Warehouses and workshops collect dust, grit, screws and strapping offcuts every shift, and nobody has time to sweep them up. Site managers want a round autonomous floor sweeper that drives itself along the aisles among people and racking, dry sweeps in one pass, and turns round in dead ends. It works indoors on concrete, at 5 to 40 °C, and must not blow fine dust back into the room.

One person empties it without tools. An emergency stop within reach from above must cut every drive, and the machine may restart only when someone presses start. It must stop at an open dock edge when driving forwards. A cup spilled on top must not reach the electrics. It is lifted over thresholds by hand.

| Target or limit | Value |
|---|---|
| Volume | 200 a year |
| Swept path | at least 750 mm |
| Overall width × length × height, everything included | at most 950 × 900 × 400 mm |
| Circle for turning on the spot | at most 1,200 mm |
| Mass, empty | at most 40 kg |
| Dirt held | at least 8 litres; up to 10 kg |
| Working speed | at least 0.6 m/s |
| Battery system | 36 V, 198 W average draw |
| Run time per charge | 5 h |
| Ramps, full | 7°: climb, stop and hold without power |
| Upward pull on the lifting point | 360 N |
| Panel controls | 22 mm fittings, IEC 60947-5-1 holes |
| Build cost | at most €7,000 each |
| Tooling, whole product | at most €40,000 |

# The design

**1. What a full sweeper on a ramp asks**

I plan for 32 kg empty and 42 kg full, or 412 N. A 7° ramp then pulls with 412 × sin 7° = 50 N. Five hours at 198 W need 990 Wh. The circle and the dead ends govern the plan, and the 400 mm height governs the stack.

**2. Wheels in the middle, so that it turns where it stands**

The drive axle crosses the middle of a 700 mm drum. The farthest bristle is 538 mm from that point, so the circle is 1,076 mm. With the axle 250 mm further back, the same front would need 1.5 m.

A rigid frame with casters front and rear fails at the ramp's foot. With casters 250 mm each way, the drive wheels would hang 250 × tan 7° / 2 = 15 mm in the air. So each drive wheel shares a rocker with a small support wheel. The two rocker pivots and one front caster make three points of support. The pivot lies 30 mm behind the drive axle and 96 mm ahead of the support axle, which gives the drive wheel 96/126, or 76 %, of the rocker's load.

**3. Brushes instead of suction, and two brushes outside the wheels**

Lifting screws by suction takes several hundred watts, which the budget rules out. A 160 mm roller throws the dirt up a hood and over its top into a rear hopper. Only fine dust is left to a 40 W blower and a pleated filter.

The side frames stand 536 mm apart, so no 750 mm roller fits between them. The roller is 360 mm long, and two 336 mm side brushes sweep inwards to it. Their centres lie 249 mm out, so the bristles span 2 × (249 + 168) = 834 mm. They lean 2° forward to sweep with their front edges, which lifts the tips at their widest points by 168 × sin 2° = 6 mm.

**4. Drives that leave the middle to the dirt**

Inline gearmotors about 100 mm long inside each frame would leave 336 mm, less than the roller's length. The motors therefore sit in the wheels.

- **Drive wheels:** the ramp needs 50 N × 0.071 m / 2 = 1.8 N·m each. The hub motors give 4 N·m, 10 at peak. Half the full weight, 206 N, acts 60 mm outside the middle of two 6001 bearings set 18 mm apart. That loads each with about 206 × 60 / 18 = 690 N, plus its share of the weight, against a static rating of about 2.3 kN.
- **Brakes:** spring-applied, 4 N·m each, so 8 / 0.071 = 113 N at the tyres without power.
- **Roller:** 40 W at 700 rpm is at most 0.55 N·m. A 90 W motor and a 14:60 toothed belt give 1.15 N·m.
- **Side brushes:** 1.4 N·m at 100 rpm gives 8 N at the tips. The hubs slide by up to 8 mm to set the bristles; their drag is to be tested.

The roller's head swings on a cross rod. Its own weight keeps the bristles on the floor, and it sinks by up to 14 mm as they wear.

**5. Ten kilograms that one person can draw out**

If the rear shell were the drawer's front, any sag under the dirt's weight would show in its 2 mm gap under the deck. So the rear cover comes off first, on two level tongues held by spring leaves. The hopper then slides out on two rails.

The rails fall 5° toward the tail, so pushing the hopper home lifts its rim into a foam gasket. Two pegs in slots keep dirt heaped at the tail from tipping it, and a slam bolt holds it. The battery sits over the caster to balance the dirt.

**6. A low body over a ramp's foot**

With the drive wheels at the foot, the caster rises 248 × tan 7° = 30 mm. Over the 278 mm to the pivots, that tilts the body 6.3°. The skirt's rear edge is 37 mm up and 275 mm behind the pivots, so it drops 30 mm and keeps about 7. This is why skirt and hopper floor rise 5° toward the tail.

**7. Shapes that €40,000 of tooling allows**

Injection moulds for two pods, a 700 mm skirt and an 11 litre hopper would break the tooling limit at 200 a year.

- **Chassis:** mostly 2 mm stainless 304, laser cut, bent and welded. It needs no paint that grit could wear off. Welding may leave it 3 mm wide or narrow, so the rear deck has slots and the handle's beam floats.
- **Shells and decks:** aluminium 5052, laser cut; the shells are rolled. Powder coated.
- **Pods and skirt:** vacuum-formed ABS. The pods have 1.5° of draft and a 10 mm top radius.
- **Hopper:** rotomoulded HDPE, cast as a closed tank and cut open.
- **Rockers, rims, housings and shafts:** milled or turned from bar and plate.
- **Filter box, duct, belt guard and board case:** printed PETG.
- **Tyres:** pressed in a two-part mould.

**8. Lifting, spills and touches**

The folding handle is screwed through the deck to a 30 × 12 mm aluminium beam between the side frames. At 360 N each handle screw carries 180 N, 192 mm from the frame. That is 34.6 N·m over 588 mm³, or 59 MPa at the screw hole; 6061-T6 yields at about 240 MPa.

The handle sits behind the centre of mass, so alone it would let the nose hang. A second person lifts the nose by a bar between the pods: a 20 × 1 mm stainless tube, welded under the two arms of the base plate that carry them. The fingers have 32 mm between bar and shell. Even with all 360 N on it, the bar takes 360 × 330 / 4 = 29.7 N·m over 270 mm³, or 110 MPa, and the rib on each arm 180 × 236 = 42.5 N·m over 533 mm³, or 80 MPa; 304 yields at about 210 MPa. The bar's underside is 52 mm up, where a ramp's foot needs 154 × tan 7° = 19 mm. The camera sees the bar only from 36° below level.

A gutter under the deck's seam drains into the wheel arches, and a gasket seals the display window. Against a wall ahead, the pods are the first hard parts to touch; lugs on the base plate back their feet.

**9. Bought parts and the stop circuit**

Motors, brakes, brushes, caster, lidar, depth camera, drop sensors, computer and drivers are bought. So is the 36 V, 30 Ah battery.

The stop button, hopper switch and charging socket each open both channels of a safety relay. The relay drops two contactors in series, which cuts every drive and closes the brakes. Only the start button resets it.

**10. Cables away from the dirt**

Most cables run over the shelf, above the dirt; those to the wheels and the roller drop through grommets. Each wheel's lead enters through the hollow axle, so it bends only with the rocker's 9° swing. The front cover and rear deck have service loops.

**Order of assembly**

1. Press in the nuts, weld the chassis and passivate it.
2. Fit drop sensors, cover guides, posts and caster.
3. Build the wheel modules on the bench and push their pins into the housings.
4. Build tunnel and roller head together, and lift them in from below.
5. Fit battery, electrics, filter and blower.
6. Fit brush drives and pods, then rear deck and front cover.
7. Slide in the hopper, then the rear cover.

**Service**

- Hopper and filter come out without tools.
- The roller comes out through the hopper's opening, once its sprung hub is pulled back.
- The belt is changed with its guard's lid off.

**Check against the brief**

- Volume, 200 a year: met; every process suits small lots.
- Swept path: to be tested. The bristles span 834 mm, but touch the floor over less; with the hubs set 3 mm down it is about 790 mm. Whether one pass picks up screws and strapping is to be tested too.
- Overall size: 834 × 794 × 362 mm without the bumpers, whose fit is to be checked. They may add 900 − 794 = 106 mm to the length, less than the 0.89² / (2 × 2.7) = 0.15 m that the brakes need from full speed on the level. So the speed near people must be cut to suit the bumpers' give, and how hard they press on a leg is to be tested.
- Turning circle: 1,076 mm against 1,200 mm, met as drawn; the bumpers must stay within 600 mm of the axle's middle.
- Mass: 32 kg by estimate; to be weighed.
- Dirt: about 11 litres below the sill against 8, met. Carrying 10 kg is to be tested.
- Speed: met on paper; two turns a second on a 142 mm tyre is 0.89 m/s, against 0.6 m/s.
- Battery system and run time: 1,080 Wh / 198 W = 5.5 h. The draw is a budget, to be tested.
- 5 to 40 °C: not shown. The heat of motors, brakes and drivers under closed covers at 40 °C must be worked out, and so must the battery's capacity at 5 °C, as only 90 Wh are spare.
- Ramp: the brakes hold 113 N against 50 N. Clearance, and the caster's light load when climbing full, are to be tested.
- Dock edge: the sensors see about 225 mm ahead of the caster. From 0.6 m/s down a ramp, the brakes need 0.6² / (2 × 1.5) = 0.12 m, plus reaction. At the full 0.89 m/s they would need 0.26 m, so the computer holds the speed to 0.6 m/s wherever its inertial sensor reads a slope. To be tested.
- Lifting pull: the beam and the nose bar hold. The handle's 8 mm rod may not: with 360 N at its middle and no help from its feet, it takes 360 × 152 / 4 = 13.7 N·m over 50 mm³, or 272 MPa, above the 210 MPa of 304. It must grow to 10 mm, for 139 MPa, with wider slots in its blocks; then handle and joints are to be proof-pulled.
- 22 mm controls: met, 22.3 mm holes.
- Emergency stop and restart: provided by the circuit; to be tested.
- Driving among people: missed; the first weak spot says why.
- Emptying without tools: met; cover, bolt and hopper all move by hand. Whether one person can draw out and carry the full tub is to be tested.
- Exhaust dust and spills: to be tested. The filter has no dust class yet; one must be set first.
- Build cost and tooling: not costed; quotes against €7,000 and €40,000 are needed before release. Formed and rotomoulded plastics, flat sheet and bought drives serve them.

**Weak spots**

- The model has no contact bumper: the robot feels a touch only through wheel current or its inertial sensor. Among people that is too little, so before release it must get a switched bumper at nose and tail that trips the safety relay. Still to be worked out are how the two share the 106 mm of length, how far each gives and at what speed that is enough, and how the front one spans both pods without hiding the camera or the drop sensors, or keeping a hand from the nose bar. The tail's cable must part without tools, as the rear cover comes off at each emptying.
- Nothing watches the floor behind, so it may back only along its own track.
- Lifting takes two people, and the one at the nose must reach down to a bar 52 mm off the floor.

design.py (build123d, millimetres) builds the pieces and their assembly, and ends with product, the parts list, where each made piece names the folder of its shop programs. Its other words: bodies: what moves as one, the first standing still; joins: how the copies of a body hold; joints: a tree, each at 0 in the pose drawn; stops: copies that meet at the end of a range; couples: gears, screws, belts and cables; rolls: how it runs on the floor; springs: their two ends; cables: drawn only; order: each copy with the way it comes from, and how far; show: about six seconds of the product at work; along: threaded on before the wire is fixed; bends: pressed aside as the other moves; carries: the load of its use; yearly: how many are made in a year; spec: the ratings, loads, sizes and flows of such a product; drives: what moves each axis; tools: tool points with their payload. Part 1 of 4:

FILE: design.py
"""RMS-01 autonomous floor sweeper. +x is its right, +y its front; the origin lies on the floor under the drive axle."""

from contextlib import contextmanager
from functools import cache
from math import acos, asin, cos, degrees, dist, radians, sin, sqrt, tan

from build123d import *


# Drum
DRUM_R, DECK_Z, DECK_T, SHELL_T, SEAM = 350, 295, 2, 1.5, 2
EDGE_BREAK = 0.3  # on cut edges that a hand meets
UNDER_DECK, SHELL_IN = DECK_Z - DECK_T, DRUM_R - SHELL_T
AXLE_Z, ARCH_R, FRONT_EDGE_Z = 71, 84, 70
RAKE = 5  # the rear shell's edge and the skirt rise toward the tail
REAR_DECK_SCREWS, WELD_PLAY = [(s * 258, y) for s in (-1, 1) for y in (-88, -195)], 3  # the welded chassis is up to 3 too wide or too narrow
POST_X, SHELF_POST_Y, BASE_POST_Y, POST_D, POD_POST_D = 163, 53, 217, 12, 10
EDGE_SCREW_ANGLES, EDGE_SCREW_RISE = range(-75, 76, 25), 6  # from the tail, and above the shell's edge
SKIRT_R, SKIRT_DEPTH, SKIRT_LAP, SKIRT_FILLET, SKIRT_WALL = 348.4, 62, 13, 56, 2.6
SKIRT_TIP_Y, SKIRT_NOTCH_Y, SKIRT_NOTCH_DEPTH = -83, -158, 22
SKIRT_OPEN_R, FINGER_NOTCH = 305, (110, -317)  # the skirt is open under the hopper; its notch at the tail: width, end
RIB_Z, RIB_T, RIB_W, RIB_X = 250, 2, 18, 240

# Guides of the rear cover, outside the side frames
COVER_TRAVEL, GUIDE_Y, GUIDE_Z, GUIDE, GUIDE_SLOT, GUIDE_FLARE, GUIDE_SCREW_PITCH = 300, -140, 214, (20, 80, 22), (3, 11), (3, 12), 48  # slot: height, depth; flare: a side, length
RUNNER_X, RUNNER_T, RUNNER_NOSE, RUNNER_NOTCH = 280.5, 2, -25, (14, 20)  # notch: depth, length
RUNNER_Z, GUIDE_SCREWS = GUIDE_Z - GUIDE_SLOT[0] / 2, [(GUIDE_Y + v * GUIDE_SCREW_PITCH / 2, GUIDE_Z) for v in (-1, 1)]
LATCH_T, LATCH_W, LATCH_X, LATCH_SCREW_Y, LATCH_PRELOAD, LATCH_FLANK = 0.8, 14, 285, (-143, -129), 7, 35  # preload and flank in degrees
LATCH_Z, LATCH_KNEE_Y, LATCH_NOSE, LATCH_TAIL = GUIDE_Z + (GUIDE[2] + LATCH_T) / 2, -94, (-62, 211), 14

# Brush pods: the right one's foot as (x, y, corner radius)
POD_PLAN = [(156, 250, 20), (268, 160, 24), (298, 160, 18), (320, 324, 130), (242, 425, 120), (156, 439, 18)]
POD_TOP, POD_WALL, POD_DRAFT, POD_FILLET, POD_LID_T = 223, 2.5, 1.5, 10, 1.5
POD_GAP = 0.5  # over the base plate
POD_NOTCH = [(FRONT_EDGE_Z - 1, 26.3, 59.8), (218, 27, 58.7), (POD_TOP + 2.5, 27.5, 57.9)]  # height, and angles from the nose
POD_POSTS = [(184, 285), (218, 396), (276, 190)]
POD_SLOT, POD_SLOT_AT = (23, 83, 42), (166.5, 256.5)  # over the outrigger's rib and tie
POD_CABLE_AT, POD_CABLE_D = (215, 202, 185), 12
POD_LUG, POD_LUG_GAP, POD_LUGS = (20, 10), 1.7, [(303, 229), (301, 334), (269, 383), (224, 420)]  # inside the pod's foot: width and height, gap to its wall, places that leave a driver its way to the drop sensors

# Deck fittings
LIDAR_Y, LIDAR_D, LIDAR_TOP, LIDAR_HOLES, LIDAR_CABLE_Y = 14, 50, 362, 40, 6
CRADLE, CRADLE_BASE, CRADLE_GAP = (88, 56, 21), 6, 60
CRADLE_SCREWS = [(s * 37, y) for s in (-1, 1) for y in (-2, 18)]
HANDLE_X, HANDLE_Y, HANDLE_RISE, HANDLE_REACH, HANDLE_D, HANDLE_BEND, HANDLE_TAIL = 76, -48, 11, 52, 8, 16, 7
BLOCK_W, BLOCK_H, BLOCK_BACK, BLOCK_FRONT, BLOCK_SCREW_Y, HANDLE_PIN_D = 16, 18, 6, 18, 13.5, 3
CONTROL_Y, CONTROL_PITCH, CONTROL_HOLE = -134, 56, 22.3  # IEC 60947-5-1 mounting hole
WINDOW, WINDOW_CORNER, WINDOW_Y, SCREEN, SCREEN_X = (212, 92), 3, -214, (160, 82), -22
DISPLAY_STUDS = [(s * 114, v * 40) for s in (-1, 1) for v in (-1, 1)]
BEAM, BEAM_X, BEAM_Y, BEAM_SCREW_PITCH = (30, 12), 264, HANDLE_Y + BLOCK_SCREW_Y, 16
BEAM_HOLE, BEAM_HOLE_X = 16, range(160, 240, 24)
BOW_TUBE, BOW_END, BOW_KNEE_X, BOW_HALF, BOW_REACH, BOW_BEND = (20, 1), (-188, 274), 225, 135, 112, 40
GUTTER, GUTTER_WALL, WINDOW_GASKET_T = (670, 15, 10), 1.5, 1

# Welded chassis
T = 2  # stainless sheet, bent at a radius of one thickness
CLINCH_HOLE = {3: 4.2, 4: 5.4, 5: 6.4}  # for self-clinching nuts, by thread
FRAME_X, FRAME_REAR, BULKHEAD_Y, BASE_Z, SHELF_Z, SHELF_REAR = 268, -208, 154, 74, 200, -226
FRAME_OUT, UNDER_SHELF, FRAME_LOW_TOP = FRAME_X + T, SHELF_Z - T, SHELF_Z + 6
TRAY_X, TRAY_Y, TRAY_H = 132, 298, 66
UPRIGHT, UPRIGHT_Y, UPRIGHT_ENDS = (20, 4), -58, (20, UNDER_DECK - T)
UPRIGHT_X = FRAME_X - UPRIGHT[0] / 2
OUTRIGGER_X, OUTRIGGER_H, OUTRIGGER_END, TIE_Y, DROP_NOTCH_Y = 175, 40, 431, 288, 425
NOSE_BAR_X, NOSE_BAR_Y = 195, 392  # its ends lie under the outriggers, behind the drop sensors' beams
BATTERY, BATTERY_PAD_T, BUFFER, STRAP_X, STRAP_W = (260, 134, 84), 5, (80, 50, 10), 80, 25
BATTERY_Y, BATTERY_Z = BULKHEAD_Y + T + BATTERY[1] / 2, BASE_Z + 4
STRAP_SCREW_Z = (BATTERY_Z + BATTERY[2] + 16, BASE_Z + TRAY_H - 12)
CASTER_Y, CASTER_D, CASTER_TRAIL = 268, 50, 20
CASTER_STUDS = [(s * 23, CASTER_Y + v * 19) for s in (-1, 1) for v in (-1, 1)]
CAMERA, CAMERA_Z, CAMERA_EARS, SOCKET_Z, ANTENNA_Z = (84, 42, 36), 112, 100, 238, 272
DROP, DROP_HOLES, DROP_TILT = (18, 30, 16), 18, 40  # the drop sensors' beams lean away from the robot
DROP_FRONT, DROP_SIDE, SENSOR_TAB_Y = (398, 92), (304, 84), 96  # as (y, z) on a rib, and as (x, z) on a tab
SWITCH, SWITCH_AT, SWITCH_HOLES, SWITCH_TAB_Y, MAGNET_T = (20, 26, 12), (231, 165), 16, -43, 8  # as (x, z), facing the hopper's front
GROMMETS, GROMMET_D = [(-255, 12), (255, 12), (-88, 113)], 18

# Drive wheels and rockers; lengths run outward from the rocker's face
WHEEL_D, TYRE, RIM_D, TREAD_BLOCKS, WHEEL_CAP = 2 * AXLE_Z, (9, 59), 120, 44, 81
RIM_BACK, RIM_FLOOR, RIM_END, OUTER_BEARING_Z, MAGNET_D, STACK = 7, 20.5, 54, 64, 104, (26, 48)
COVER_SCREW_R, COVER_SCREW_ANGLES = 56, (60, 180, 300)
AXLE_FLANGE, AXLE_SCREW_R, AXLE_KEY = (46, 5), 16.5, (5, 16, 44)  # DIN 6885 key: width, length, middle
AXLE_BORE, LEAD_SLOT, LEAD_Z = (8.5, 33), (6, 14, 28), 31.5  # bore: diameter, end; slot: width, length, middle
STATOR_WEB, RIM_GROOVE, COVER_GROOVE, BEARING_FLOAT = (35, 39), (29, 48, 10), (20, 33, 11), 1  # grooves: radii, depth
BRAKE_D, BRAKE_END, BRAKE_SCREW_R, BRAKE_DISC, BRAKE_PIN_R, BRAKE_ANGLES = (58, 70), 59, 17, (55, 57), 37.5, (0, 120, 240)  # diameters of coil and plates
ROCKER_GAP, ROCKER_T, ROCKER_PIVOT, ROCKER_STOP, ROCKER_SWING = 6, 12, (-30, 40), 42, 9
ROCKER_X = FRAME_OUT + ROCKER_GAP + ROCKER_T
ROCKER_PLAN = [(28, 44, 22), (28, 98, 24), (-26, 98, 20), (-52, 58, 30), (-138, 38, 10), (-138, 14, 10), (-12, 21, 24)]
PIVOT_BEARINGS, PIVOT_BODY_D, PIVOT_FLANGE, PIVOT_SCREW_R, PIN_HEAD = (-39, -21), 33, (50, 8), 21, (26, 3)  # where each bearing begins
SHOULDER_SCREWS = {5: (6, 10, 9.5, 10, 4.5), 6: (8, 12, 11, 13, 5.5)}  # ISO 7379 by thread: shoulder, its length, the thread's length, head, its height
SUPPORT_Y, SUPPORT_D, SUPPORT_W, SUPPORT_GAP, SUPPORT_SPACER = -126, 52, 23, 1.5, 4
BEARING_6002, BEARING_6001, BEARING_608 = (15, 32, 9), (12, 28, 8), (8, 22, 7)
GROOVE_22, GROOVE_28 = (23, 1.1), (29.4, 1.3)  # for DIN 472 circlips: diameter, width

# Side brushes; heights run up the leaning axis from the bristle tips
BRUSH_X, BRUSH_Y, BRUSH_D, BRUSH_LEAN = 249, 274, 336, 2
BRUSH_Z = BRUSH_D / 2 * sin(radians(BRUSH_LEAN))
BRUSH_BLOCK, BRUSH_TOP, BRUSH_SCREW_R, BRUSH_FLANGE = (124, 12), 56, 25, (64, 9)
BRUSH_SET_Z = BRUSH_TOP + BRUSH_FLANGE[1] / 2
GEARMOTOR_Z, GEARMOTOR, GEARMOTOR_SCREW_R, GEARMOTOR_SHAFT = 90, (52, 105), 20, 42
BRACKET_Y, BRACKET_W, BRACKET_SPAN, BRACKET_FOOT = BRUSH_Y + 3, 60, 42, 64
BRACKET_SCREWS = [(s * 20, v * 55) for s in (-1, 1) for v in (-1, 1)]

# Tunnel round the roller, fixed under the shelf, with places as (y, z)
ROLLER, ROLLER_D, ROLLER_ENDS, CORE_D, CORE_BORE = (20, 80), 160, (-193, 167), 60, 50
TUNNEL_X, TUNNEL_T, TUNNEL_REAR, TUNNEL_BOTTOM, TUNNEL_FLANGE, TUNNEL_SLOT = 197, 1, -61, 20, (34, 188), 20  # flange: its lower and upper end
TUNNEL_OUT, TUNNEL_SCREWS = TUNNEL_X + TUNNEL_T, [(s * 209, y) for s in (-1, 1) for y in (-38, 16)]
HOOD_AXIS, HOOD_R, HOOD_T, HOOD_LIP_Z, HOOD_RISE = (ROLLER[0], 83), 85, 0.8, 42, 4.5  # rise in degrees
FLAP_SCREW_X, FLAP_SCREW_Z, FLAP_T, FLAP_GAP, FLAP_PITCH = (-180, -90, 0, 90, 180), 51, 1, 5, 15
SEAL_SCREW_Y, SEAL_SCREW_Z, RUBBER_T, REAR_SEAL = (-35, 20, 75), 27, 2, (10, 10, 177)  # rear seal: width, thickness, top of its opening

# Roller head. It floats: its weight lays the bristles on the floor, and it sinks by up to 14 as they wear
HEAD_X, HEAD_T, HEAD_PIVOT, HEAD_SWING, HEAD_STOP, STOP_SPACER, CROSS_TUBE = 200, 5, (125, 100), (-8, 4), (62, 100), (10, 8), (22, 2)
HEAD_OUT, BUSH_SEAT, BUSH_FLANGE = HEAD_X + HEAD_T, (18.5, 16), (22, 4)  # seat: reamed in each end of the cross tube: diameter, depth
ROD_ENDS, COLLAR, COLLAR_GAP = (-FRAME_X, FRAME_X - 5), (12, 22, 12), 0.3  # DIN 705 collar: bore, outside, width
DRIVE_PLAN = [(-34, 134, 9), (-11, 49, 26), (100, 58, 10), (144, 84, 15), (144, 194, 28), (92, 194, 28), (54, 178, 10)]
IDLER_PLAN = [(-5, 51, 22), (141, 85, 14), (141, 118, 14), (-5, 102, 22)]
BELT_PITCH, BELT_W, PULLEY_TEETH, BELT_CENTRES, BELT_SLOPE, BELT_X = 5, 9, (60, 14), 127.2, 42, -231  # HTD 450-5M-9
PULLEY_R = [BELT_PITCH * n / radians(360) - 0.57 for n in PULLEY_TEETH]
MOTOR_AT = (ROLLER[0] + BELT_CENTRES * cos(radians(BELT_SLOPE)), ROLLER[1] + BELT_CENTRES * sin(radians(BELT_SLOPE)))
MOTOR, MOTOR_SCREW_R, HOUSING_SCREW_R, IDLER_SCREW_R, FLANGE_ANGLES = (57, 95), 19, 23, 17.5, (90, 210, 330)
SHAFT_END, SHAFT_KEY, DOG_Z, DOG_END = 33, (4, 10, 25), -16.5, -23  # outward from the head's side, as are the idler's
IDLER_HUB, IDLER_SEAT, IDLER_T, IDLER_END, SPINDLE_END = (-45, -30), -34, 5, 30, 32
IDLER_STROKE = TUNNEL_X - HEAD_OUT - IDLER_HUB[1]
SPRING, SPRING_ENDS = (1.2, 16, 8, 61), (IDLER_SEAT + 2, 8)  # wire, outside, coils, free length
GUARD_POSTS, GUARD_GAP, GUARD_ROOM, GUARD_WALL, GUARD_DEPTH, GUARD_EAR, GUARD_LID_T = [(60, 168), (90, 72), (-23, 126)], 35, 4.5, 1.8, 30, 3, 1.5

# Hopper, filter and blower
HOPPER_X, HOPPER_FRONT, HOPPER_R, HOPPER_TOP, HOPPER_WALL, HOPPER_CORNER, HOPPER_FILLET = 235, -68, 338, 190, 3, 8, 50
RIM_FLANGE, OPENING_CORNER = 20, 6
LEDGE_X, LEDGE_Z, LEDGE_ROOT, SLOPE = 262, 100, 4, 5  # ledges and rails fall toward the tail by the slope, in degrees
BAY_X, BAY_Y, BAY_CORNER = 64, -291, 6
BEAD_X, BEAD_ENDS, BEAD_R, BEAD_H = (-120, 0, 120), (-100, -235), 16, 6
MOUTH_W, MOUTH_CORNER, SILL_Z, LIP_SCREW_Z, HOPPER_TRAVEL = 384, 10, 138, 44, 140
RAIL_X, RAIL_RUN, RAIL_LEAD = 240, 133, (14, 35)  # lead-in: length, degrees
PEG, PEG_AT, PEG_SLOT, STOP_H = (8, 4), (247, 118), (10, 261), 34  # peg: diameter, length, and place as (x, z); slot: height, end
GRIP_W, GRIP_T, GRIP_ENDS, GRIP_REACH, GRIP_LIP = 112, 2, (122, 186), 32, 22
GRIP_SCREWS = [(s * 46, z) for s in (-1, 1) for z in (138, 176)]
BOLT, BOLT_CASE, BOLT_Z, BOLT_EARS, BOLT_TIP, BOLT_STROKE, BOLT_OUT = 10, (18, 18, 44), 166, 30, 199.5, 8, 10  # case: width, depth, height
BOLT_Y, BOLT_PLAY = BAY_Y - GRIP_T - BOLT_OUT, 0.3
KEEPER, KEEPER_SCREW_X, KEEPER_SET, ROOF_NOTCH = (96, 16), (-40, -27, 27, 40), 6, (38, -295)  # the roof's slots let the keeper be set by 6; notch: width, end
KEEPER_Y = BOLT_Y - BOLT / 2 - BOLT_PLAY - KEEPER[1] / 2
ROOF_T, ROOF_LAP, GASKET_T, GASKET_W = 1.5, 4, 10, 20  # lap: beyond the hopper's rim
UNDER_ROOF = UNDER_SHELF - ROOF_T
FILTER, FILTER_Y, FILTER_OPENING, BOX_H, BOX_WALL = (284, 124, 30), -155, (260, 100), 43, 3
FILTER_TAB, FILTER_TAB_Z = (40, 24, 2), 18
BOX_BOSS_X, BOX_BOSS_Y, DOOR_SCREW_Z = 151, 55, 26
BLOWER_AT, BLOWER_H, BLOWER_PAD_T, BLOWER_SPACER, BLOWER_SCREWS, NOZZLE = (102, -168), 33, 3, 2.5, [(40, -38), (-40, 38)], (52, 28, 36)  # nozzle: reach, offset, width
BLOWER_Z = SHELF_Z + BOX_H + BLOWER_SPACER
DUCT_Y, DUCT_Z, DUCT, DUCT_SCREW_PITCH = BLOWER_AT[1] + NOZZLE[1], BLOWER_Z + BLOWER_H / 2, (NOZZLE[2] + 4.6, BLOWER_H + 4.6), 56

# Electrics on the shelf, each with its middle, case and screw holes
UNITS = {
    "Wheel driver": ((-85, -28), (134, 97, 31), [(s * 71, v * 30) for s in (-1, 1) for v in (-1, 1)]),
    "Computer": ((85, -28), (110, 90, 36), [(s * 60, v * 30) for s in (-1, 1) for v in (-1, 1)]),
    "Roller driver": ((-215, 85), (60, 84, 28), [(-20, -47), (20, 47)]),
    "Safety relay": ((205, -98), (80, 84, 30), [(-25, -48), (25, 48)]),
    "Contactor": ((222, 75), (44, 48, 46), [(-28, 0), (28, 0)]),
    "Fuse holder": ((152, 125), (46, 30, 18), [(-29, 0), (29, 0)]),
}
CONTACTOR_PITCH = 52  # the second stands ahead of the first
BOARD, BOARD_CORNER, BOARD_AT, BOARD_RISE = (160, 100, 1.6), 3, (18, 90), 8
BOARD_SCREWS = [(s * 75, v * 45) for s in (-1, 0, 1) for v in (-1, 1)]
BOARD_PLUGS = {  # each with its place and the diameter of its cable
    "battery": (72, 33, 5), "safety relay": (72, -27, 4), "motor rail": (72, 12, 5), "drop right": (72, -6, 3), "drop left": (-72, 28, 3), "drivers": (-72, -4, 4),
    "left brush": (-60, 43, 4.5), "drop front left": (-44, 43, 3), "drop front right": (12, 43, 3), "right brush": (28, 43, 4.5),
    "controls": (-56, -43, 4), "blower": (-39, -43, 4), "computer": (-24, -43, 5), "sensor supply": (-11, -43, 3)}
CASE, CASE_H, CASE_LID_T, CASE_POSTS = (182, 118), GUARD_GAP + GUARD_EAR, 1, [(s * 85, v * 53) for s in (-1, 1) for v in (-1, 1)]

SIDES = {"left": -1, "right": 1}
UP, DOWN, FORE, AFT = (0, 0, 1), (0, 0, -1), (0, 1, 0), (0, -1, 0)
ON_BASE = (Align.CENTER, Align.CENTER, Align.MIN)
RAKED, STANDING = Pos(0, 0, AXLE_Z) * Rot(-RAKE, 0, 0), Rot(RAKE, 0, 0)
TUB_FLOOR, LEDGE = RAKED * Pos(0, 0, SKIRT_WALL - SKIRT_DEPTH), Pos(0, HOPPER_FRONT, LEDGE_Z) * Rot(SLOPE, 0, 0)


def polar(r, angles):
    return [(r * cos(radians(a)), r * sin(radians(a))) for a in angles]


def square(r):
    return polar(r, (45, 135, 225, 315))


def both_sides(half):
    """A whole plan from its right half."""
    return half + [(-x, *rest) for x, *rest in half[::-1]]


def outline(points, plane=Plane.XY):
    """A sketch through corners (u, v) or (u, v, radius)."""
    with BuildSketch() as sketch:
        Polygon(*[p[:2] for p in points], align=None)
        for u, v, r in (p for p in points if len(p) > 2):
            fillet(sketch.vertices().sort_by_distance((u, v, 0))[0], r)
    face = sketch.sketch.face()
    return plane.location * Sketch([face if face.normal_at().Z > 0 else -face])


def rounded(size, r, at=(0, 0), plane=Plane.XY):
    """A rectangle with round corners."""
    return outline([(at[0] + a * size[0] / 2, at[1] + b * size[1] / 2, r) for a, b in ((-1, -1), (1, -1), (1, 1), (-1, 1))], plane)


def bent(path, t, plane=Plane.XY, r=None):
    """The section of a sheet whose middle follows path, bent at an inside radius r, or at that of a corner (u, v, radius)."""
    ways = [(Vector(b[:2]) - Vector(a[:2])).normalized() for a, b in zip(path, path[1:])]
    faces = {1: [], -1: []}
    for (u, v, *own), a, b in zip(path, ways[:1] + ways, ways + ways[-1:]):
        mitre, turn, inside = Vector(-a.Y - b.Y, a.X + b.X) / (1 + a.dot(b)), a.cross(b).Z, own[0] if own else r or t
        for side, corners in faces.items():
            at = Vector(u, v) + mitre * (side * t / 2)
            corners.append((at.X, at.Y) if abs(turn) < 1e-6 else (at.X, at.Y, inside + t * (side * turn < 0)))
    return outline(faces[1] + faces[-1][::-1], plane)


def bent_tube(points, size, r):
    """Sweeps a tube of (outside, wall) through corners on XY, bent at a radius r."""
    with BuildLine() as path:
        FilletPolyline(*points, radius=r)
    with BuildSketch(Plane(points[0], z_dir=Vector(points[1]) - Vector(points[0]))) as section:
        Circle(size[0] / 2)
        Circle(size[0] / 2 - size[1], mode=Mode.SUBTRACT)
    sweep(section.sketch, path.line)


def turned(profile):
    """Revolves a profile of (radius, z) about Z."""
    revolve(outline(profile, Plane.XZ), Axis.Z)


def holes(plane, points, d, depth=None):
    """Holes into the plane, depth deep; without a depth, 5 to each side of it."""
    with Locations(*[plane.location * Pos(*p) for p in points]):
        Cylinder(d / 2, depth or 10, align=(Align.CENTER, Align.CENTER, Align.MAX if depth else Align.CENTER), mode=Mode.SUBTRACT)


def blind(plane, points, d, depth, drill, drilled):
    """Tapped holes: the thread, and the tap drill with its point below it."""
    holes(plane, points, d, depth)
    holes(plane, points, drill, drilled)
    with Locations(*[plane.location * Pos(*p, -drilled) * Rot(180, 0, 0) for p in points]):
        Cone(drill / 2, 0, drill / 2 / tan(radians(59)), align=ON_BASE, mode=Mode.SUBTRACT)


def level(z):
    return Plane.XY.offset(z)


def across(y):
    """The upright plane (x, z) at y; it faces the tail."""
    return Plane.XZ.offset(-y)


def along(x):
    """The upright plane (y, z) at x; it faces right."""
    return Plane.YZ.offset(x)


def facing(point, way, x_dir=None):
    return Plane(point, z_dir=way, x_dir=x_dir).location


def edge_screw(angle, r=DRUM_R):
    """The place of a screw along the rear shell's lower edge, on the radius r."""
    way = Vector(sin(radians(angle)), -cos(radians(angle)), 0)
    return facing(way * r + Vector(0, 0, AXLE_Z + EDGE_SCREW_RISE - way.Y * DRUM_R * tan(radians(RAKE))), way, UP)


# ---- Covers

def half_disc(r, side):
    with BuildSketch() as sketch:
        Circle(r)
        split(bisect_by=across(side * SEAM / 2), keep=Keep.BOTTOM if side > 0 else Keep.TOP)
    return sketch.sketch


def drum_wall(side):
    """Half of the rolled wall, with the wheel arches."""
    with BuildPart() as wall:
        extrude(level(FRONT_EDGE_Z) * half_disc(DRUM_R, side), DECK_Z - FRONT_EDGE_Z, dir=UP)
        Cylinder(SHELL_IN, DECK_Z, align=ON_BASE, mode=Mode.SUBTRACT)
        holes(along(2 * DRUM_R), [(0, AXLE_Z)], 2 * ARCH_R, 4 * DRUM_R)
    return wall.part


def outer_edges(shell):
    """The cut edges of a rolled wall's outside. Its blank is brushed on both faces; only this side's break is drawn"""
    return shell.faces().sort_by(SortBy.AREA)[-1].edges()


def make_front_shell():
    with BuildPart() as shell:
        add(drum_wall(1))
        for s in SIDES.values():
            rows = [outline([(s * r * sin(radians(a)), r * cos(radians(a))) for r, a in ((330, a0), (330, a1), (380, a1), (380, a0))], level(z)) for z, a0, a1 in POD_NOTCH]
            loft(rows, ruled=True, mode=Mode.SUBTRACT)
        extrude(rounded((CAMERA[0] + 8, CAMERA[2] + 8), 6, (0, CAMERA_Z), across(DRUM_R)), 20, both=True, mode=Mode.SUBTRACT)  # camera window
        chamfer(outer_edges(shell), EDGE_BREAK)
        holes(across(DRUM_R), [(0, SOCKET_Z), (0, ANTENNA_Z)], CONTROL_HOLE)  # charging socket and antenna
    return shell.part


def make_rear_shell():
    """With the skirt it makes the rear cover, which slides off level and carries none of the dirt. It passes under the rear deck, so it needn't be centred on it."""
    with BuildPart() as shell:
        add(drum_wall(-1))
        split(bisect_by=level(UNDER_DECK - SEAM), keep=Keep.BOTTOM)
        split(bisect_by=Plane(RAKED), keep=Keep.TOP)
        chamfer(outer_edges(shell).filter_by(GeomType.BSPLINE, reverse=True), EDGE_BREAK)  # the arches' break is not drawn
        for angle in EDGE_SCREW_ANGLES:
            holes(Plane(edge_screw(angle)), [(0, 0)], 3.4)
    return shell.part


def make_shell_rib():  # keeps the rear shell round
    with BuildPart() as rib:
        add(ring(2 * (SHELL_IN - RIB_W), 2 * SHELL_IN, 0, RIB_T))
        extrude(outline(both_sides([(RIB_X, 0), (RIB_X, -2 * DRUM_R)])), RIB_T, mode=Mode.INTERSECT)
    return rib.part


def latch_path():
    return [(LATCH_SCREW_Y[0] - 7, LATCH_Z), (LATCH_KNEE_Y, LATCH_Z), LATCH_NOSE, *about(LATCH_NOSE, polar(LATCH_TAIL, [LATCH_FLANK]))]


def make_runner():
    """A tongue inside the rear shell, drawn as the right one. Its shoulder stops on the guide, and the latch's flank bears on the front of its notch"""
    shoulder, heel, flank = GUIDE_Y - GUIDE[1] / 2, FRAME_OUT + WELD_PLAY, radians(LATCH_FLANK)
    click, back = LATCH_NOSE[0] + (RUNNER_Z + RUNNER_T - LATCH_NOSE[1] + LATCH_T / 2 / cos(flank)) / tan(flank), RUNNER_X + RUNNER_NOTCH[0]
    notch = [(RUNNER_X, click - RUNNER_NOTCH[1]), (back, click - RUNNER_NOTCH[1], 1), (back, click, 1), (RUNNER_X, click)]
    with BuildPart() as runner:
        extrude(outline([(heel, -DRUM_R), (heel, shoulder), (RUNNER_X, shoulder, 1), *notch, (RUNNER_X, RUNNER_NOSE - 15, 10), (RUNNER_X + 6, RUNNER_NOSE, 3), (DRUM_R, RUNNER_NOSE), (DRUM_R, -DRUM_R)]), RUNNER_T)
        Cylinder(SHELL_IN, 4 * RUNNER_T, mode=Mode.INTERSECT)
    return runner.part


def guide_slot():
    """The slot with its flared mouth, as (y, z) about the guide's middle."""
    end, h = GUIDE[1] / 2, GUIDE_SLOT[0] / 2
    upper = [(end, h), (GUIDE_FLARE[1] - end, h), (-end, h + GUIDE_FLARE[0])]
    return upper + [(y, -z) for y, z in upper[::-1]]


def make_cover_guide():  # its back lies on the side frame, at z = 0, and the sketch is (y, z)
    t, length, h = GUIDE
    screws_at = [(y - GUIDE_Y, 0) for y, _ in GUIDE_SCREWS]
    with BuildPart() as guide:
        Box(length, h, t, align=ON_BASE)
        extrude(outline(guide_slot(), level(t)), -GUIDE_SLOT[1], mode=Mode.SUBTRACT)
        holes(level(t), screws_at, 8.5, t - 6)
        holes(level(t), screws_at, 4.5, t)
        holes(across(-h / 2), [(y - GUIDE_Y, LATCH_X - FRAME_OUT) for y in LATCH_SCREW_Y], 4, h)  # tapped in both lips, so that it serves either side
    return guide.part


def make_latch():
    """A leaf that presses the runner down in its guide, and clicks into its notch"""
    with BuildPart() as leaf:
        extrude(bent(latch_path(), LATCH_T, along(0), 4), LATCH_W / 2, both=True)
        holes(level(LATCH_Z), [(0, y) for y in LATCH_SCREW_Y], 4.5)
    return leaf.part


def make_front_deck():
    with BuildPart() as deck:
        extrude(half_disc(SHELL_IN, 1), DECK_T, dir=UP)
        holes(Plane.XY, [(s * POST_X, y) for s in (-1, 1) for y in (SHELF_POST_Y, BASE_POST_Y)], 5.5)
        holes(Plane.XY, [(x, LIDAR_Y + y) for x, y in CRADLE_SCREWS], 4.5)
        holes(Plane.XY, [(0, LIDAR_Y + LIDAR_CABLE_Y)], 16)
    return deck.part


def make_rear_deck():
    with BuildPart() as deck:
        extrude(half_disc(DRUM_R, -1), DECK_T, dir=UP)
        extrude(rounded(WINDOW, WINDOW_CORNER, (0, WINDOW_Y)), DECK_T, mode=Mode.SUBTRACT)
        with BuildSketch():  # slots under the screws' heads
            with Locations(REAR_DECK_SCREWS):
                SlotCenterToCenter(WELD_PLAY, 5.5)
        extrude(amount=DECK_T, mode=Mode.SUBTRACT)
        holes(Plane.XY, [(s * HANDLE_X, BEAM_Y) for s in (-1, 1)], 5.5)
        holes(Plane.XY, [(k * CONTROL_PITCH, CONTROL_Y) for k in (-1, 0, 1)], CONTROL_HOLE)
        holes(Plane.XY, [(x, WINDOW_Y + y) for x, y in DISPLAY_STUDS], 3)  # flush studs
    return deck.part


def make_gutter():  # under the decks' seam; it drains into the wheel arches
    length, w, h = GUTTER
    with BuildPart() as gutter:
        Box(length, w, h, align=ON_BASE)
        with Locations((0, 0, GUTTER_WALL)):
            Box(length, w - 2 * GUTTER_WALL, h, align=ON_BASE, mode=Mode.SUBTRACT)
    return gutter.part


def bow_path():
    return both_sides([(FRAME_OUT, 0), (BOW_KNEE_X, 0), (BOW_HALF, -BOW_REACH)])


def make_deck_bow():  # from one side frame to the other; the rear deck's tail lies on it
    with BuildPart() as bow:
        bent_tube(bow_path(), BOW_TUBE, BOW_BEND)
    return bow.part


@cache
def skirt_body(inset=0, lap=SKIRT_LAP):
    """The whole pan that the skirt is trimmed from, with its raked floor level."""
    with BuildPart() as pan:
        Cylinder(SKIRT_R - inset, 400, rotation=(RAKE, 0, 90))
        split(bisect_by=level(inset - SKIRT_DEPTH), keep=Keep.TOP)
        split(bisect_by=level(lap), keep=Keep.BOTTOM)
        fillet(pan.faces().sort_by(Axis.Z)[0].edges(), SKIRT_FILLET - inset)
    return pan.part


def skirt_opening():
    with BuildSketch() as opening:
        Circle(SKIRT_OPEN_R)
        add(rounded((FINGER_NOTCH[0], 60), 10, (0, FINGER_NOTCH[1] + 30)))
    return opening.sketch


def make_skirt():
    with BuildPart() as skirt:
        add(skirt_body())
        add(skirt_body(SKIRT_WALL, SKIRT_LAP + 1), mode=Mode.SUBTRACT)
        split(bisect_by=across(SKIRT_TIP_Y), keep=Keep.TOP)
        notch = [(0, -SKIRT_NOTCH_DEPTH), (SKIRT_NOTCH_Y, -SKIRT_NOTCH_DEPTH), (SKIRT_NOTCH_Y, -2 * SKIRT_DEPTH), (0, -2 * SKIRT_DEPTH)]
        extrude(outline(notch, along(0)), DRUM_R, both=True, mode=Mode.SUBTRACT)
        extrude(skirt_opening(), SKIRT_DEPTH + 1, dir=DOWN, mode=Mode.SUBTRACT)
        for angle in EDGE_SCREW_ANGLES:
            holes(Plane(RAKED.inverse() * edge_screw(angle, SKIRT_R)), [(0, 0)], 3.4)
    return skirt.part


def pod_plan(inset):
    with BuildSketch() as plan:
        add(outline(POD_PLAN))
        if inset:
            offset(amount=-inset)
    return plan.sketch


@cache
def pod_body(inset=0):
    with BuildPart() as body:
        extrude(pod_plan(inset), POD_TOP - BASE_Z - inset, taper=POD_DRAFT)
        fillet(body.faces().sort_by(Axis.Z)[-1].edges(), POD_FILLET - inset)
    return body.part


def pod_cable_way():
    """Square to the right pod's rear wall, into the drum."""
    (x0, y0, _), (x1, y1, _) = POD_PLAN[:2]
    return Vector(y1 - y0, x0 - x1, 0).normalized()


@cache
def make_pod_right():
    with BuildPart() as pod:
        add(pod_body())
        add(pod_body(POD_WALL), mode=Mode.SUBTRACT)
        split(bisect_by=level(POD_GAP), keep=Keep.TOP)
        extrude(rounded(POD_SLOT[:2], 10, POD_SLOT_AT), POD_SLOT[2], mode=Mode.SUBTRACT)
        holes(level(POD_TOP - BASE_Z), POD_POSTS, 4.5)
        holes(Plane(Vector(POD_CABLE_AT) - Vector(0, 0, BASE_Z), z_dir=pod_cable_way()), [(0, 0)], POD_CABLE_D, 15)
    return pod.part


def mirrored(part, about=Plane.YZ):
    with BuildPart() as other:
        add(part)
        mirror(about=about, mode=Mode.REPLACE)
    return other.part


def make_pod_left():
    return mirrored(make_pod_right())


def make_pod_lid_right():
    with BuildPart() as lid:
        extrude(pod_plan((POD_TOP - BASE_Z) * tan(radians(POD_DRAFT)) + POD_FILLET - 1), POD_LID_T)
        holes(Plane.XY, POD_POSTS, 4)  # flush studs
    return lid.part


def make_pod_lid_left():
    return mirrored(make_pod_lid_right())


def post(length, d, drill, depth, outside=POST_D):
    with BuildPart() as rod:
        Cylinder(outside / 2, length, align=ON_BASE)
        chamfer(rod.edges().filter_by(GeomType.CIRCLE), 0.5)
        for end in (level(length), Plane((0, 0, 0), z_dir=DOWN)):
            blind(end, [(0, 0)], d, depth, drill, depth + 3)
    return rod.part


def make_shelf_post():
    return post(UNDER_DECK - SHELF_Z, 5, 4.2, 12)


def make_base_post():
    return post(UNDER_DECK - BASE_Z, 5, 4.2, 12)


def make_pod_post():
    return post(POD_TOP - POD_WALL - BASE_Z, 4, 3.3, 12, POD_POST_D)


# ---- Deck fittings

def make_lidar_cradle():
    length, width, height = CRADLE
    with BuildPart() as cradle:
        extrude(rounded((length, width), 4), height)
        with Locations((0, 0, CRADLE_BASE)):
            Box(CRADLE_GAP, width, height, align=ON_BASE, mode=Mode.SUBTRACT)
        with Locations((0, -width / 2, height - 8)):
            Box(length, width - 16, height, align=ON_BASE, mode=Mode.SUBTRACT)
        under, lidar_screws = Plane((0, 0, 0), (1, 0, 0), DOWN), square(LIDAR_HOLES / sqrt(2))
        holes(level(CRADLE_BASE), lidar_screws, 3.4, CRADLE_BASE)
        holes(under, lidar_screws, 6.5, 3.3)
        holes(level(CRADLE_BASE), [(0, LIDAR_CABLE_Y)], 16, CRADLE_BASE)
        blind(under, [(x, -y) for x, y in CRADLE_SCREWS], 4, 9, 3.3, 11)
    return cradle.part


def make_lidar():
    top, r = LIDAR_TOP - DECK_Z - CRADLE_BASE, LIDAR_D / 2
    with BuildPart() as lidar:
        extrude(rounded((52, 52), 6), 10)
        turned([(0, 10), (r - 2, 10), (r, 16), (r, top - 8), (r + 2, top - 6), (r + 2, top, 1.5), (0, top)])
        extrude(rounded((24, 14), 3, (0, -r)), top - 4)  # the spine in the blind quarter
        holes(Plane((0, 0, 0), z_dir=DOWN), square(LIDAR_HOLES / sqrt(2)), 3, 7)
    return lidar.part


def make_handle():
    with BuildPart() as handle:
        with BuildLine() as path:
            FilletPolyline((-HANDLE_X, HANDLE_TAIL), (-HANDLE_X, -HANDLE_REACH), (HANDLE_X, -HANDLE_REACH), (HANDLE_X, HANDLE_TAIL), radius=HANDLE_BEND)
        with BuildSketch(across(HANDLE_TAIL)):
            with Locations((-HANDLE_X, 0)):
                Circle(HANDLE_D / 2)
        sweep(path=path.line)
        holes(along(2 * HANDLE_X), [(0, 0)], HANDLE_PIN_D + 0.2, 4 * HANDLE_X)
    return handle.part


def make_handle_block():
    """A clevis. The bridge over its slot stops the handle both lying and upright."""
    slot = HANDLE_D + 0.4
    with BuildPart() as block:
        extrude(rounded((BLOCK_W, BLOCK_BACK + BLOCK_FRONT), 2, (0, (BLOCK_FRONT - BLOCK_BACK) / 2)), BLOCK_H)
        with BuildSketch():
            with Locations((0, -10 - 0.15)):
                SlotCenterToCenter(20, slot, rotation=90)
        extrude(amount=BLOCK_H, mode=Mode.SUBTRACT)
        extrude(rounded((slot, 20), 3, (0, HANDLE_TAIL + 2 - 10)), HANDLE_RISE + HANDLE_D / 2 + 0.05, mode=Mode.SUBTRACT)
        holes(along(BLOCK_W / 2), [(0, HANDLE_RISE)], HANDLE_PIN_D, BLOCK_W)
        blind(Plane((0, 0, 0), (1, 0, 0), DOWN), [(0, -BLOCK_SCREW_Y)], 5, 12.5, 4.2, 15)
    return block.part


def make_handle_beam():  # takes the lifting load to the side frames, in which it floats on shoulder screws, 4 clear of each
    with BuildPart() as beam:
        Box(2 * BEAM_X, *BEAM)
        holes(level(BEAM[1] / 2), [(s * HANDLE_X, 0) for s in (-1, 1)], 5.5, BEAM[1])
        holes(level(BEAM[1] / 2), [(s * x, 0) for s in (-1, 1) for x in BEAM_HOLE_X], BEAM_HOLE, BEAM[1])  # lightening
        for s in (-1, 1):
            blind(Plane((s * BEAM_X, 0, 0), FORE, (s, 0, 0)), [(v * BEAM_SCREW_PITCH / 2, 0) for v in (-1, 1)], 5, 12, 4.2, 15)
    return beam.part


def make_window():
    """The touch face: the display's sensor is optically bonded to its underside."""
    with BuildPart() as window:
        extrude(rounded((WINDOW[0] - 1, WINDOW[1] - 1), 2.5), DECK_T)
    return window.part


def display_mask(t):
    with BuildPart() as mask:
        extrude(rounded((WINDOW[0] + 30, WINDOW[1] + 16), 5), t)
        extrude(rounded(SCREEN, 2, (SCREEN_X, 0)), t, mode=Mode.SUBTRACT)
        holes(Plane.XY, DISPLAY_STUDS, 3.4)
    return mask.part


def make_window_gasket():  # clamped between frame and deck, it shuts the gap round the window
    return display_mask(WINDOW_GASKET_T)


def make_display_frame():
    return display_mask(2)


def make_display():
    with BuildPart() as display:
        extrude(rounded((SCREEN[0] + 10, SCREEN[1] + 12), 2), -6)
        extrude(rounded((SCREEN[0] - 1, SCREEN[1] - 1), 2), 2 + WINDOW_GASKET_T)  # up through frame and gasket, to the window
    return display.part


def control(head):
    """A 22 mm panel fitting: its head, over a threaded barrel and a contact block."""
    with BuildPart() as body:
        turned([(0, -36), (9, -36), (9, -16), (11, -16), (11, 0), *head])
    return body.part


def make_start_button():
    return control([(13.5, 0), (13.5, 2), (10.5, 3), (10.5, 9), (13, 10), (13, 13, 1), (0, 13)])


def make_power_button():
    return control([(13.5, 0), (13.5, 5), (11, 6), (11, 9), (13, 10), (13, 15, 2), (0, 15)])


def make_stop_switch():
    return control([(13.5, 0), (13.5, 6, 1), (0, 6)])


def make_stop_mushroom():
    with BuildPart() as mushroom:
        turned([(0, 6), (10, 6), (11, 13), (15, 16), (15, 21, 2), (0, 22)])
    return mushroom.part


def make_charging_socket():  # with its cap on
    return control([(14, 0), (14, 2), (12, 2), (12, 9, 1.5), (0, 9)])


def make_antenna():
    return control([(15, 0), (14, 16, 5), (0, 16)])


def make_panel_nut():
    return nut(22, 25, 3)


# ---- Wheels

def make_tyre():
    (z0, z1), r = TYRE, WHEEL_D / 2
    with BuildPart() as tyre:
        turned([(RIM_D / 2, z0), (r, z0, 5), (r, z1, 5), (RIM_D / 2, z1)])
        for z, way in ((z0, 1), (z1, -1)):
            with BuildSketch(level(z)):
                with PolarLocations(r, TREAD_BLOCKS, 180 / TREAD_BLOCKS * (way > 0)):
                    Rectangle(5, 2.5)
            extrude(amount=way * 22, mode=Mode.SUBTRACT)
        with BuildSketch(level(z1)):
            with PolarLocations(RIM_D / 2 + 4, TREAD_BLOCKS, 180 / TREAD_BLOCKS):
                Rectangle(3.5, 3)
        extrude(amount=-1.5, mode=Mode.SUBTRACT)
    return tyre.part


def make_wheel_rim():
    r, bore, seat = RIM_D / 2 - 0.03, MAGNET_D / 2, BEARING_6002[1] / 2 - 0.01
    shoulder = RIM_FLOOR - BEARING_6002[2]
    with BuildPart() as rim:
        turned([(14.5, RIM_BACK), (r + 3, RIM_BACK), (r + 3, TYRE[0]), (r, TYRE[0]), (r, RIM_END - 1), (r - 1, RIM_END), (bore + 0.5, RIM_END), (bore, RIM_END - 0.5), (bore, STACK[0]),
                (bore - 3, STACK[0]), (bore - 3, RIM_FLOOR), (seat + 0.5, RIM_FLOOR), (seat, RIM_FLOOR - 0.5), (seat, shoulder), (14, shoulder), (14, RIM_BACK + 0.5)])
        add(ring(2 * RIM_GROOVE[0], 2 * RIM_GROOVE[1], RIM_FLOOR - RIM_GROOVE[2], RIM_FLOOR), mode=Mode.SUBTRACT)  # lightening
        blind(level(RIM_END), polar(COVER_SCREW_R, COVER_SCREW_ANGLES), 4, 10, 3.3, 13)
    return rim.part


def make_wheel_cover():
    r, spigot, seat, face = RIM_D / 2 - 0.3, MAGNET_D / 2 - 0.06, BEARING_6002[1] / 2 + 0.01, TYRE[1]
    mouth, shoulder = OUTER_BEARING_Z, OUTER_BEARING_Z + BEARING_6002[2] + BEARING_FLOAT  # the outer bearing slides in its seat, against a wave washer
    with BuildPart() as cover:
        turned([(0, WHEEL_CAP - 2.5), (14, WHEEL_CAP - 2.5), (14, shoulder), (seat, shoulder), (seat, mouth + 0.5), (seat + 0.5, mouth), (40, mouth), (44, RIM_END + 1), (spigot - 3, RIM_END + 1), (spigot - 3, RIM_END - 3),
                (spigot - 0.5, RIM_END - 3), (spigot, RIM_END - 2.5), (spigot, RIM_END), (r, RIM_END), (r, face - 0.5), (r - 0.5, face), (49, face), (48, face + 4), (45, face + 4),
                (44, face + 11), (31, WHEEL_CAP - 0.5), (21, WHEEL_CAP - 0.5), (20, WHEEL_CAP), (0, WHEEL_CAP)])
        with BuildSketch(level(WHEEL_CAP)):
            Circle(10)
            Circle(8.5, mode=Mode.SUBTRACT)
        extrude(amount=-0.8, mode=Mode.SUBTRACT)
        add(ring(2 * COVER_GROOVE[0], 2 * COVER_GROOVE[1], mouth, mouth + COVER_GROOVE[2]), mode=Mode.SUBTRACT)  # lightening
        holes(level(face), polar(COVER_SCREW_R, COVER_SCREW_ANGLES), 4.5, face - RIM_END)
        blind(Plane((0, 0, mouth), (1, 0, 0), DOWN), polar(BRAKE_PIN_R, BRAKE_ANGLES), 4, 6, 4, 6)  # its pins turn the brake disc
    return cover.part


def make_support_wheel():
    r, seat, z0, z1 = SUPPORT_D / 2, BEARING_608[1] / 2 - 0.02, SUPPORT_GAP, SUPPORT_GAP + SUPPORT_W
    shoulder = SUPPORT_SPACER + 2 * BEARING_608[2]
    with BuildPart() as wheel:
        turned([(seat + 0.5, z0), (r, z0, 4), (r, z1, 4), (3.5, z1), (3.5, z1 - 1.6), (9.5, z1 - 1.6), (9.5, shoulder), (seat, shoulder), (seat, z0 + 0.5)])
        holes(level(SUPPORT_SPACER), [(0, 0)], *GROOVE_22)
    return wheel.part


def tuft(root, tip, side, root_size, tip_size):
    """A bundle of bristles that spreads from root to tip; sizes are (along side, square to it)."""
    way, (w0, t0), (w1, t1) = Vector(tip) - Vector(root), root_size, tip_size
    place = Plane(root, side, Vector(side).cross(way)).location * Pos(-w0 / 2, 0, -t0 / 2)
    return Solid.make_wedge(w0, way.length, t0, (w0 - w1) / 2, (t0 - t1) / 2, (w0 + w1) / 2, (t0 + t1) / 2).moved(place)


def make_side_brush():
    d, t = BRUSH_BLOCK
    under = BRUSH_TOP - t
    with BuildPart() as brush:
        turned([(8, under), (d / 2, under), (d / 2, BRUSH_TOP), (8, BRUSH_TOP)])
        holes(level(BRUSH_TOP), polar(BRUSH_SCREW_R, FLANGE_ANGLES), 5.5, t)
        rows = [((d / 2 - 1.5, 0, BRUSH_TOP - 2), (BRUSH_D / 2 - 0.7, 0, 1.35), 0), ((d / 2 - 1.5, 0, under + 4), (BRUSH_D / 2 - 10, 0, 1.38), 2)]
        add([tuft(root, tip, FORE, (3.4, 2), (7, 3)).rotate(Axis.Z, 4 * k + turn) for root, tip, turn in rows for k in range(90)])  # bristles in bundles
    return brush.part


# ---- Chassis

def rocker_stop():
    return ROCKER_PIVOT[0] - ROCKER_STOP, ROCKER_PIVOT[1]


def about(middle, points):
    return [(middle[0] + u, middle[1] + v) for u, v in points]


def upright_pair(middle, pitch):
    return about(middle, [(0, v * pitch / 2) for v in (-1, 1)])


def drop_screws(middle):
    """The screws of a drop sensor whose beam leans toward +u."""
    return about(middle, polar(DROP_HOLES / 2, (DROP_TILT - 90, DROP_TILT + 90)))


def duct_screws():
    return [(DUCT_Y + v * DUCT_SCREW_PITCH / 2, DUCT_Z) for v in (-1, 1)]


def battery_wall_screws():
    return [(s * x, z) for s in (-1, 1) for x, z in ((STRAP_X, STRAP_SCREW_Z[1]), (CAMERA_EARS / 2, CAMERA_Z))]

def unit_places(name):
    middle = UNITS[name][0]
    return about(middle, [(0, 0), (0, CONTACTOR_PITCH)]) if name == "Contactor" else [middle]


def unit_screws(names=UNITS):
    return [p for name in names for middle in unit_places(name) for p in about(middle, UNITS[name][2])]


def break_rim(plate):
    """Breaks the cut edges that an upright plate has under the shelf, on both faces. They are brushed on the flat blank."""
    chamfer([edge for face in plate.faces().sort_by(SortBy.AREA)[-2:] for edge in face.edges() if edge.center().Z < UNDER_SHELF], EDGE_BREAK)


def side_frame(brushed):
    """What both side frames share; drawn as the right one."""
    mid, top, flange_end, web_top = FRAME_X + T / 2, UNDER_DECK - T / 2, UPRIGHT_Y + UPRIGHT[1], UNDER_DECK - 2 * T
    outer = along(FRAME_OUT)
    with BuildPart() as frame:
        web = [(FRAME_REAR, web_top), (FRAME_REAR, 70, 6), (-118, 70, 20), (-92, 16, 15), (0, 16, 15), (40, 62, 20), (BULKHEAD_Y + T, 62, 6), (BULKHEAD_Y + T, FRAME_LOW_TOP), (10, FRAME_LOW_TOP, 15),
               (-18, UNDER_DECK - 0.5, 3), (flange_end + 4, UNDER_DECK - 0.5), (flange_end + 4, web_top - 4, 1.9), (flange_end, web_top - 4, 1.9), (flange_end, web_top)]
        extrude(outline(web, along(FRAME_X)), T)
        if brushed:
            break_rim(frame)
        extrude(bent([(mid, web_top - 10), (mid, top), (FRAME_X - 22, top)], T, across(flange_end)), flange_end - FRAME_REAR)
        extrude(rounded((118, 88), 10, (-131, 154), outer), -T, mode=Mode.SUBTRACT)  # lightening
        extrude(rounded((150, 68), 12, (58, 152), outer), -T, mode=Mode.SUBTRACT)
        holes(level(UNDER_DECK), REAR_DECK_SCREWS[2:], CLINCH_HOLE[5], T)
        holes(outer, [(BEAM_Y + v * BEAM_SCREW_PITCH / 2, UNDER_DECK - BEAM[1] / 2) for v in (-1, 1)], SHOULDER_SCREWS[5][0] + 0.2)
        holes(outer, [ROCKER_PIVOT], PIVOT_BODY_D + 0.2)
        holes(outer, about(ROCKER_PIVOT, square(PIVOT_SCREW_R)), 4.5)
        holes(outer, [rocker_stop()], 8 + 2 * round(ROCKER_STOP * sin(radians(ROCKER_SWING)) + 0.05, 1))
        holes(outer, [(0, AXLE_Z)], 26)  # wheel cable
        holes(outer, [BOW_END], BOW_TUBE[0] + 0.3)
        holes(outer, GUIDE_SCREWS, CLINCH_HOLE[4])
    return frame.part


def make_side_frame_left(brushed=True):
    with BuildPart() as frame:
        add(mirrored(side_frame(brushed)))
        holes(along(-FRAME_X), [HEAD_PIVOT], 6.6)
        extrude(rounded((90, 44), 10, (-120, 252), along(-FRAME_X)), -T, mode=Mode.SUBTRACT)  # lightening
    return frame.part


def make_side_frame_right(brushed=True):
    with BuildPart() as frame:
        add(side_frame(brushed))
        extrude(rounded((DUCT[0] + 1, DUCT[1] + 1), 2, (DUCT_Y, DUCT_Z), along(FRAME_X)), T, mode=Mode.SUBTRACT)
        holes(along(FRAME_X), duct_screws(), CLINCH_HOLE[4])
        holes(along(FRAME_X), [HEAD_PIVOT], SHOULDER_SCREWS[6][0] + 0.2)
    return frame.part


def make_upright():
    """Stands edge-on inside a side frame, drawn as the right one. Its head is welded under the frame's flange, so it leads the moment of the overhung wheels straight up to the rear deck."""
    with BuildPart() as bar:
        with Locations((0, 0, UPRIGHT_ENDS[0])):
            Box(*UPRIGHT, UPRIGHT_ENDS[1] - UPRIGHT_ENDS[0], align=ON_BASE)
        chamfer(bar.faces().sort_by(Axis.Z)[-1].edges().sort_by(Axis.X)[-1], T)  # clears the flange's bend
    return bar.part


def make_outrigger_rib():
    """Runs from the bulkhead into a pod, carries a drop sensor, and backs the pod's nose with its tip; the sketch's x is the robot's y."""
    root, sensor = BULKHEAD_Y + T, (DROP_FRONT[0], DROP_FRONT[1] - BASE_Z)
    with BuildPart() as rib:
        top = [(OUTRIGGER_END, 16, 3), (sensor[0] - 2, 33, 5), (sensor[0] - 16, 33, 5), (sensor[0] - 32, 20, 10), (TIE_Y + 15, OUTRIGGER_H, 20)]
        extrude(outline([(root, 3), (root + 3, 0), (OUTRIGGER_END, 0), *top, (root, OUTRIGGER_H)]), T / 2, both=True)
        holes(Plane.XY, drop_screws(sensor), CLINCH_HOLE[3])
    return rib.part


def make_sensor_tab():
    """Stands out from a side frame, ahead of the tyre; the sketch is (x, z)."""
    x, z = DROP_SIDE
    with BuildPart() as tab:
        extrude(outline([(FRAME_OUT, z - 15), (x + 14, z - 15, 5), (x + 14, z, 5), (x, z + 15, 5), (FRAME_OUT, z + 15)]), T / 2, both=True)
        holes(Plane.XY, drop_screws(DROP_SIDE), CLINCH_HOLE[3])
    return tab.part


def make_switch_tab():
    """Stands in from the right side frame; the sketch is (x, z)."""
    x, z = SWITCH_AT
    with BuildPart() as tab:
        extrude(outline([(FRAME_X, z - 15), (x - 9, z - 15, 4), (x - 9, z + 15, 4), (FRAME_X, z + 15)]), -T)
        holes(Plane.XY, upright_pair(SWITCH_AT, SWITCH_HOLES), CLINCH_HOLE[3])
    return tab.part


def make_outrigger_tie():
    """Props the rib on the battery wall."""
    with BuildPart() as tie:
        Box(OUTRIGGER_X - T / 2 - TRAY_X - T, OUTRIGGER_H, T)
    return tie.part


def make_nose_bar():
    """The second person's grip, of the deck bow's tube. A lift presses it against the undersides of both outriggers."""
    d, wall = BOW_TUBE
    with BuildPart() as bar:
        Cylinder(d / 2, 2 * NOSE_BAR_X)
        Cylinder(d / 2 - wall, 2 * NOSE_BAR_X, mode=Mode.SUBTRACT)
        chamfer(bar.edges().filter_by(GeomType.CIRCLE), EDGE_BREAK)
    return bar.part


def pod_lug(place):
    """Bent up from the base plate's edge, square to the right pod's wall, which bears on it when the robot touches something"""
    (width, height), middle = POD_LUG, BASE_Z - T / 2
    face, wall = (pod_plan(inset).wire().closest_points(place)[0] for inset in (POD_WALL + POD_LUG_GAP, POD_WALL))
    section = Plane(face, wall - face, (wall - face).cross(Vector(UP)))
    with BuildPart() as lug:
        extrude(bent([(-4 * T, middle), (-T / 2, middle), (-T / 2, BASE_Z + height)], T, section), width / 2, both=True)
        fillet(lug.faces().sort_by(Axis.Z)[-1].edges().sort_by(SortBy.LENGTH)[:2], T)
    return lug.part


def make_base_plate(brushed=True):
    """The floor of the nose, with an outrigger for each brush and the bulkhead bent up behind."""
    rear, under, wall = BULKHEAD_Y + 2 * T, BASE_Z - T, across(BULKHEAD_Y)
    with BuildPart() as base:
        half = [(FRAME_X, rear), (FRAME_X, rear + 14), (292, rear + 24, 6), (310, 320, 110), (238, 416, 100), (165, 429, 6), (165, 304, 6), (70, 339, 200)]
        extrude(outline(both_sides(half), level(under)), T)
        extrude(bent([(rear + 5, under + T / 2), (BULKHEAD_Y + T / 2, under + T / 2), (BULKHEAD_Y + T / 2, FRAME_LOW_TOP)], T, along(0)), FRAME_X, both=True)
        for s in SIDES.values():
            extrude(rounded((70, 92), 12, (s * 220, 138), wall), -T, mode=Mode.SUBTRACT)  # lightening
            extrude(outline([(s * x, y, 8) for x, y in ((196, 348), (280, 348), (244, 382), (196, 382))], level(BASE_Z)), -T, mode=Mode.SUBTRACT)
            extrude(rounded((66, 30), 10, (s * 226, 190), level(BASE_Z)), -T, mode=Mode.SUBTRACT)
            extrude(rounded((82, 112), 12, (s * 80, BATTERY_Y + 2), level(BASE_Z)), -T, mode=Mode.SUBTRACT)  # closed by the battery's pad
            extrude(rounded((14, 40), 4, (s * (OUTRIGGER_X + (T + DROP[2]) / 2 + 1), DROP_NOTCH_Y), level(BASE_Z)), -T, mode=Mode.SUBTRACT)  # the drop sensor's beam
            holes(level(BASE_Z), [(s * BRUSH_X, BRACKET_Y - 1)], 74)
        if brushed:  # on the flat blank
            floor = base.faces().filter_by(Axis.Z).sort_by(SortBy.AREA)[-2:]
            chamfer([edge for face in floor for edge in face.edges() if edge.center().Y > rear + 1], EDGE_BREAK)
        for lug in map(pod_lug, POD_LUGS):
            add([lug, mirrored(lug)])
        for s in SIDES.values():
            holes(level(BASE_Z), about((s * BRUSH_X, BRACKET_Y), BRACKET_SCREWS), CLINCH_HOLE[4])
            holes(level(BASE_Z), [(s * x, y) for x, y in POD_POSTS], 4.5)
            holes(level(BASE_Z), [(s * POST_X, BASE_POST_Y)], 5.5)
            holes(wall, [(s * STRAP_X, STRAP_SCREW_Z[0])], CLINCH_HOLE[4])
        holes(level(BASE_Z), CASTER_STUDS, 5)
        extrude(rounded((136, 100), 12, (0, 138), wall), -T, mode=Mode.SUBTRACT)
    return base.part


def make_battery_wall():
    """Fences the battery in, and stiffens the nose over the caster."""
    x, y, front = TRAY_X + T / 2, TRAY_Y + T / 2, across(TRAY_Y)
    with BuildPart() as wall:
        extrude(bent([(-x, BULKHEAD_Y + T), (-x, y), (x, y), (x, BULKHEAD_Y + T)], T, level(BASE_Z)), TRAY_H)
        extrude(outline(about((BULKHEAD_Y + T, BASE_Z), [(0, 0), (3, 0), (0, 3)]), along(0)), FRAME_X, both=True, mode=Mode.SUBTRACT)  # clears the bulkhead's bend
        holes(front, [(s * 108, BASE_Z + TRAY_H / 2) for s in (-1, 1)], 30)
        holes(front, battery_wall_screws(), CLINCH_HOLE[4])
        extrude(rounded((90, 30), 10, (BATTERY_Y, BASE_Z + TRAY_H / 2), along(0)), FRAME_X, both=True, mode=Mode.SUBTRACT)  # lightening
    return wall.part


def make_shelf():
    with BuildPart() as shelf:
        extrude(outline(both_sides([(FRAME_X, BULKHEAD_Y), (FRAME_X, FILTER_Y), (BOX_BOSS_X + 14, FILTER_Y, 20), (BOX_BOSS_X + 14, SHELF_REAR, 10)])), T)
        extrude(rounded(FILTER_OPENING, 10, (0, FILTER_Y)), T, mode=Mode.SUBTRACT)
        holes(Plane.XY, box_screws(), 4.5)
        holes(Plane.XY, [(s * POST_X, SHELF_POST_Y) for s in (-1, 1)], 5.5)
        holes(Plane.XY, TUNNEL_SCREWS, 4.5)
        holes(Plane.XY, unit_screws() + about(BOARD_AT, CASE_POSTS), CLINCH_HOLE[4])
        holes(Plane.XY, about(BOARD_AT, BOARD_SCREWS), CLINCH_HOLE[3])
        with Locations(*[(s * FRAME_X, UPRIGHT_Y) for s in (-1, 1)]):
            Box(2 * UPRIGHT[0] + 0.6, UPRIGHT[1] + 0.8, 3 * T, mode=Mode.SUBTRACT)
        holes(Plane.XY, GROMMETS, GROMMET_D)
        for name, (_, (w, d, _), _) in UNITS.items():
            for middle in unit_places(name):
                extrude(rounded((w - 14, d - 14), 6, middle), T, mode=Mode.SUBTRACT)  # each unit's flange closes its window
        for size, middle in (((78, 76), (-211, -102)), ((64, 66), (-140, 105)), ((56, 32), (150, 86)), ((26, 84), (175, -1)), ((22, 84), (-180, -1))):
            extrude(rounded(size, 10, middle), T, mode=Mode.SUBTRACT)  # lightening
    return shelf.part
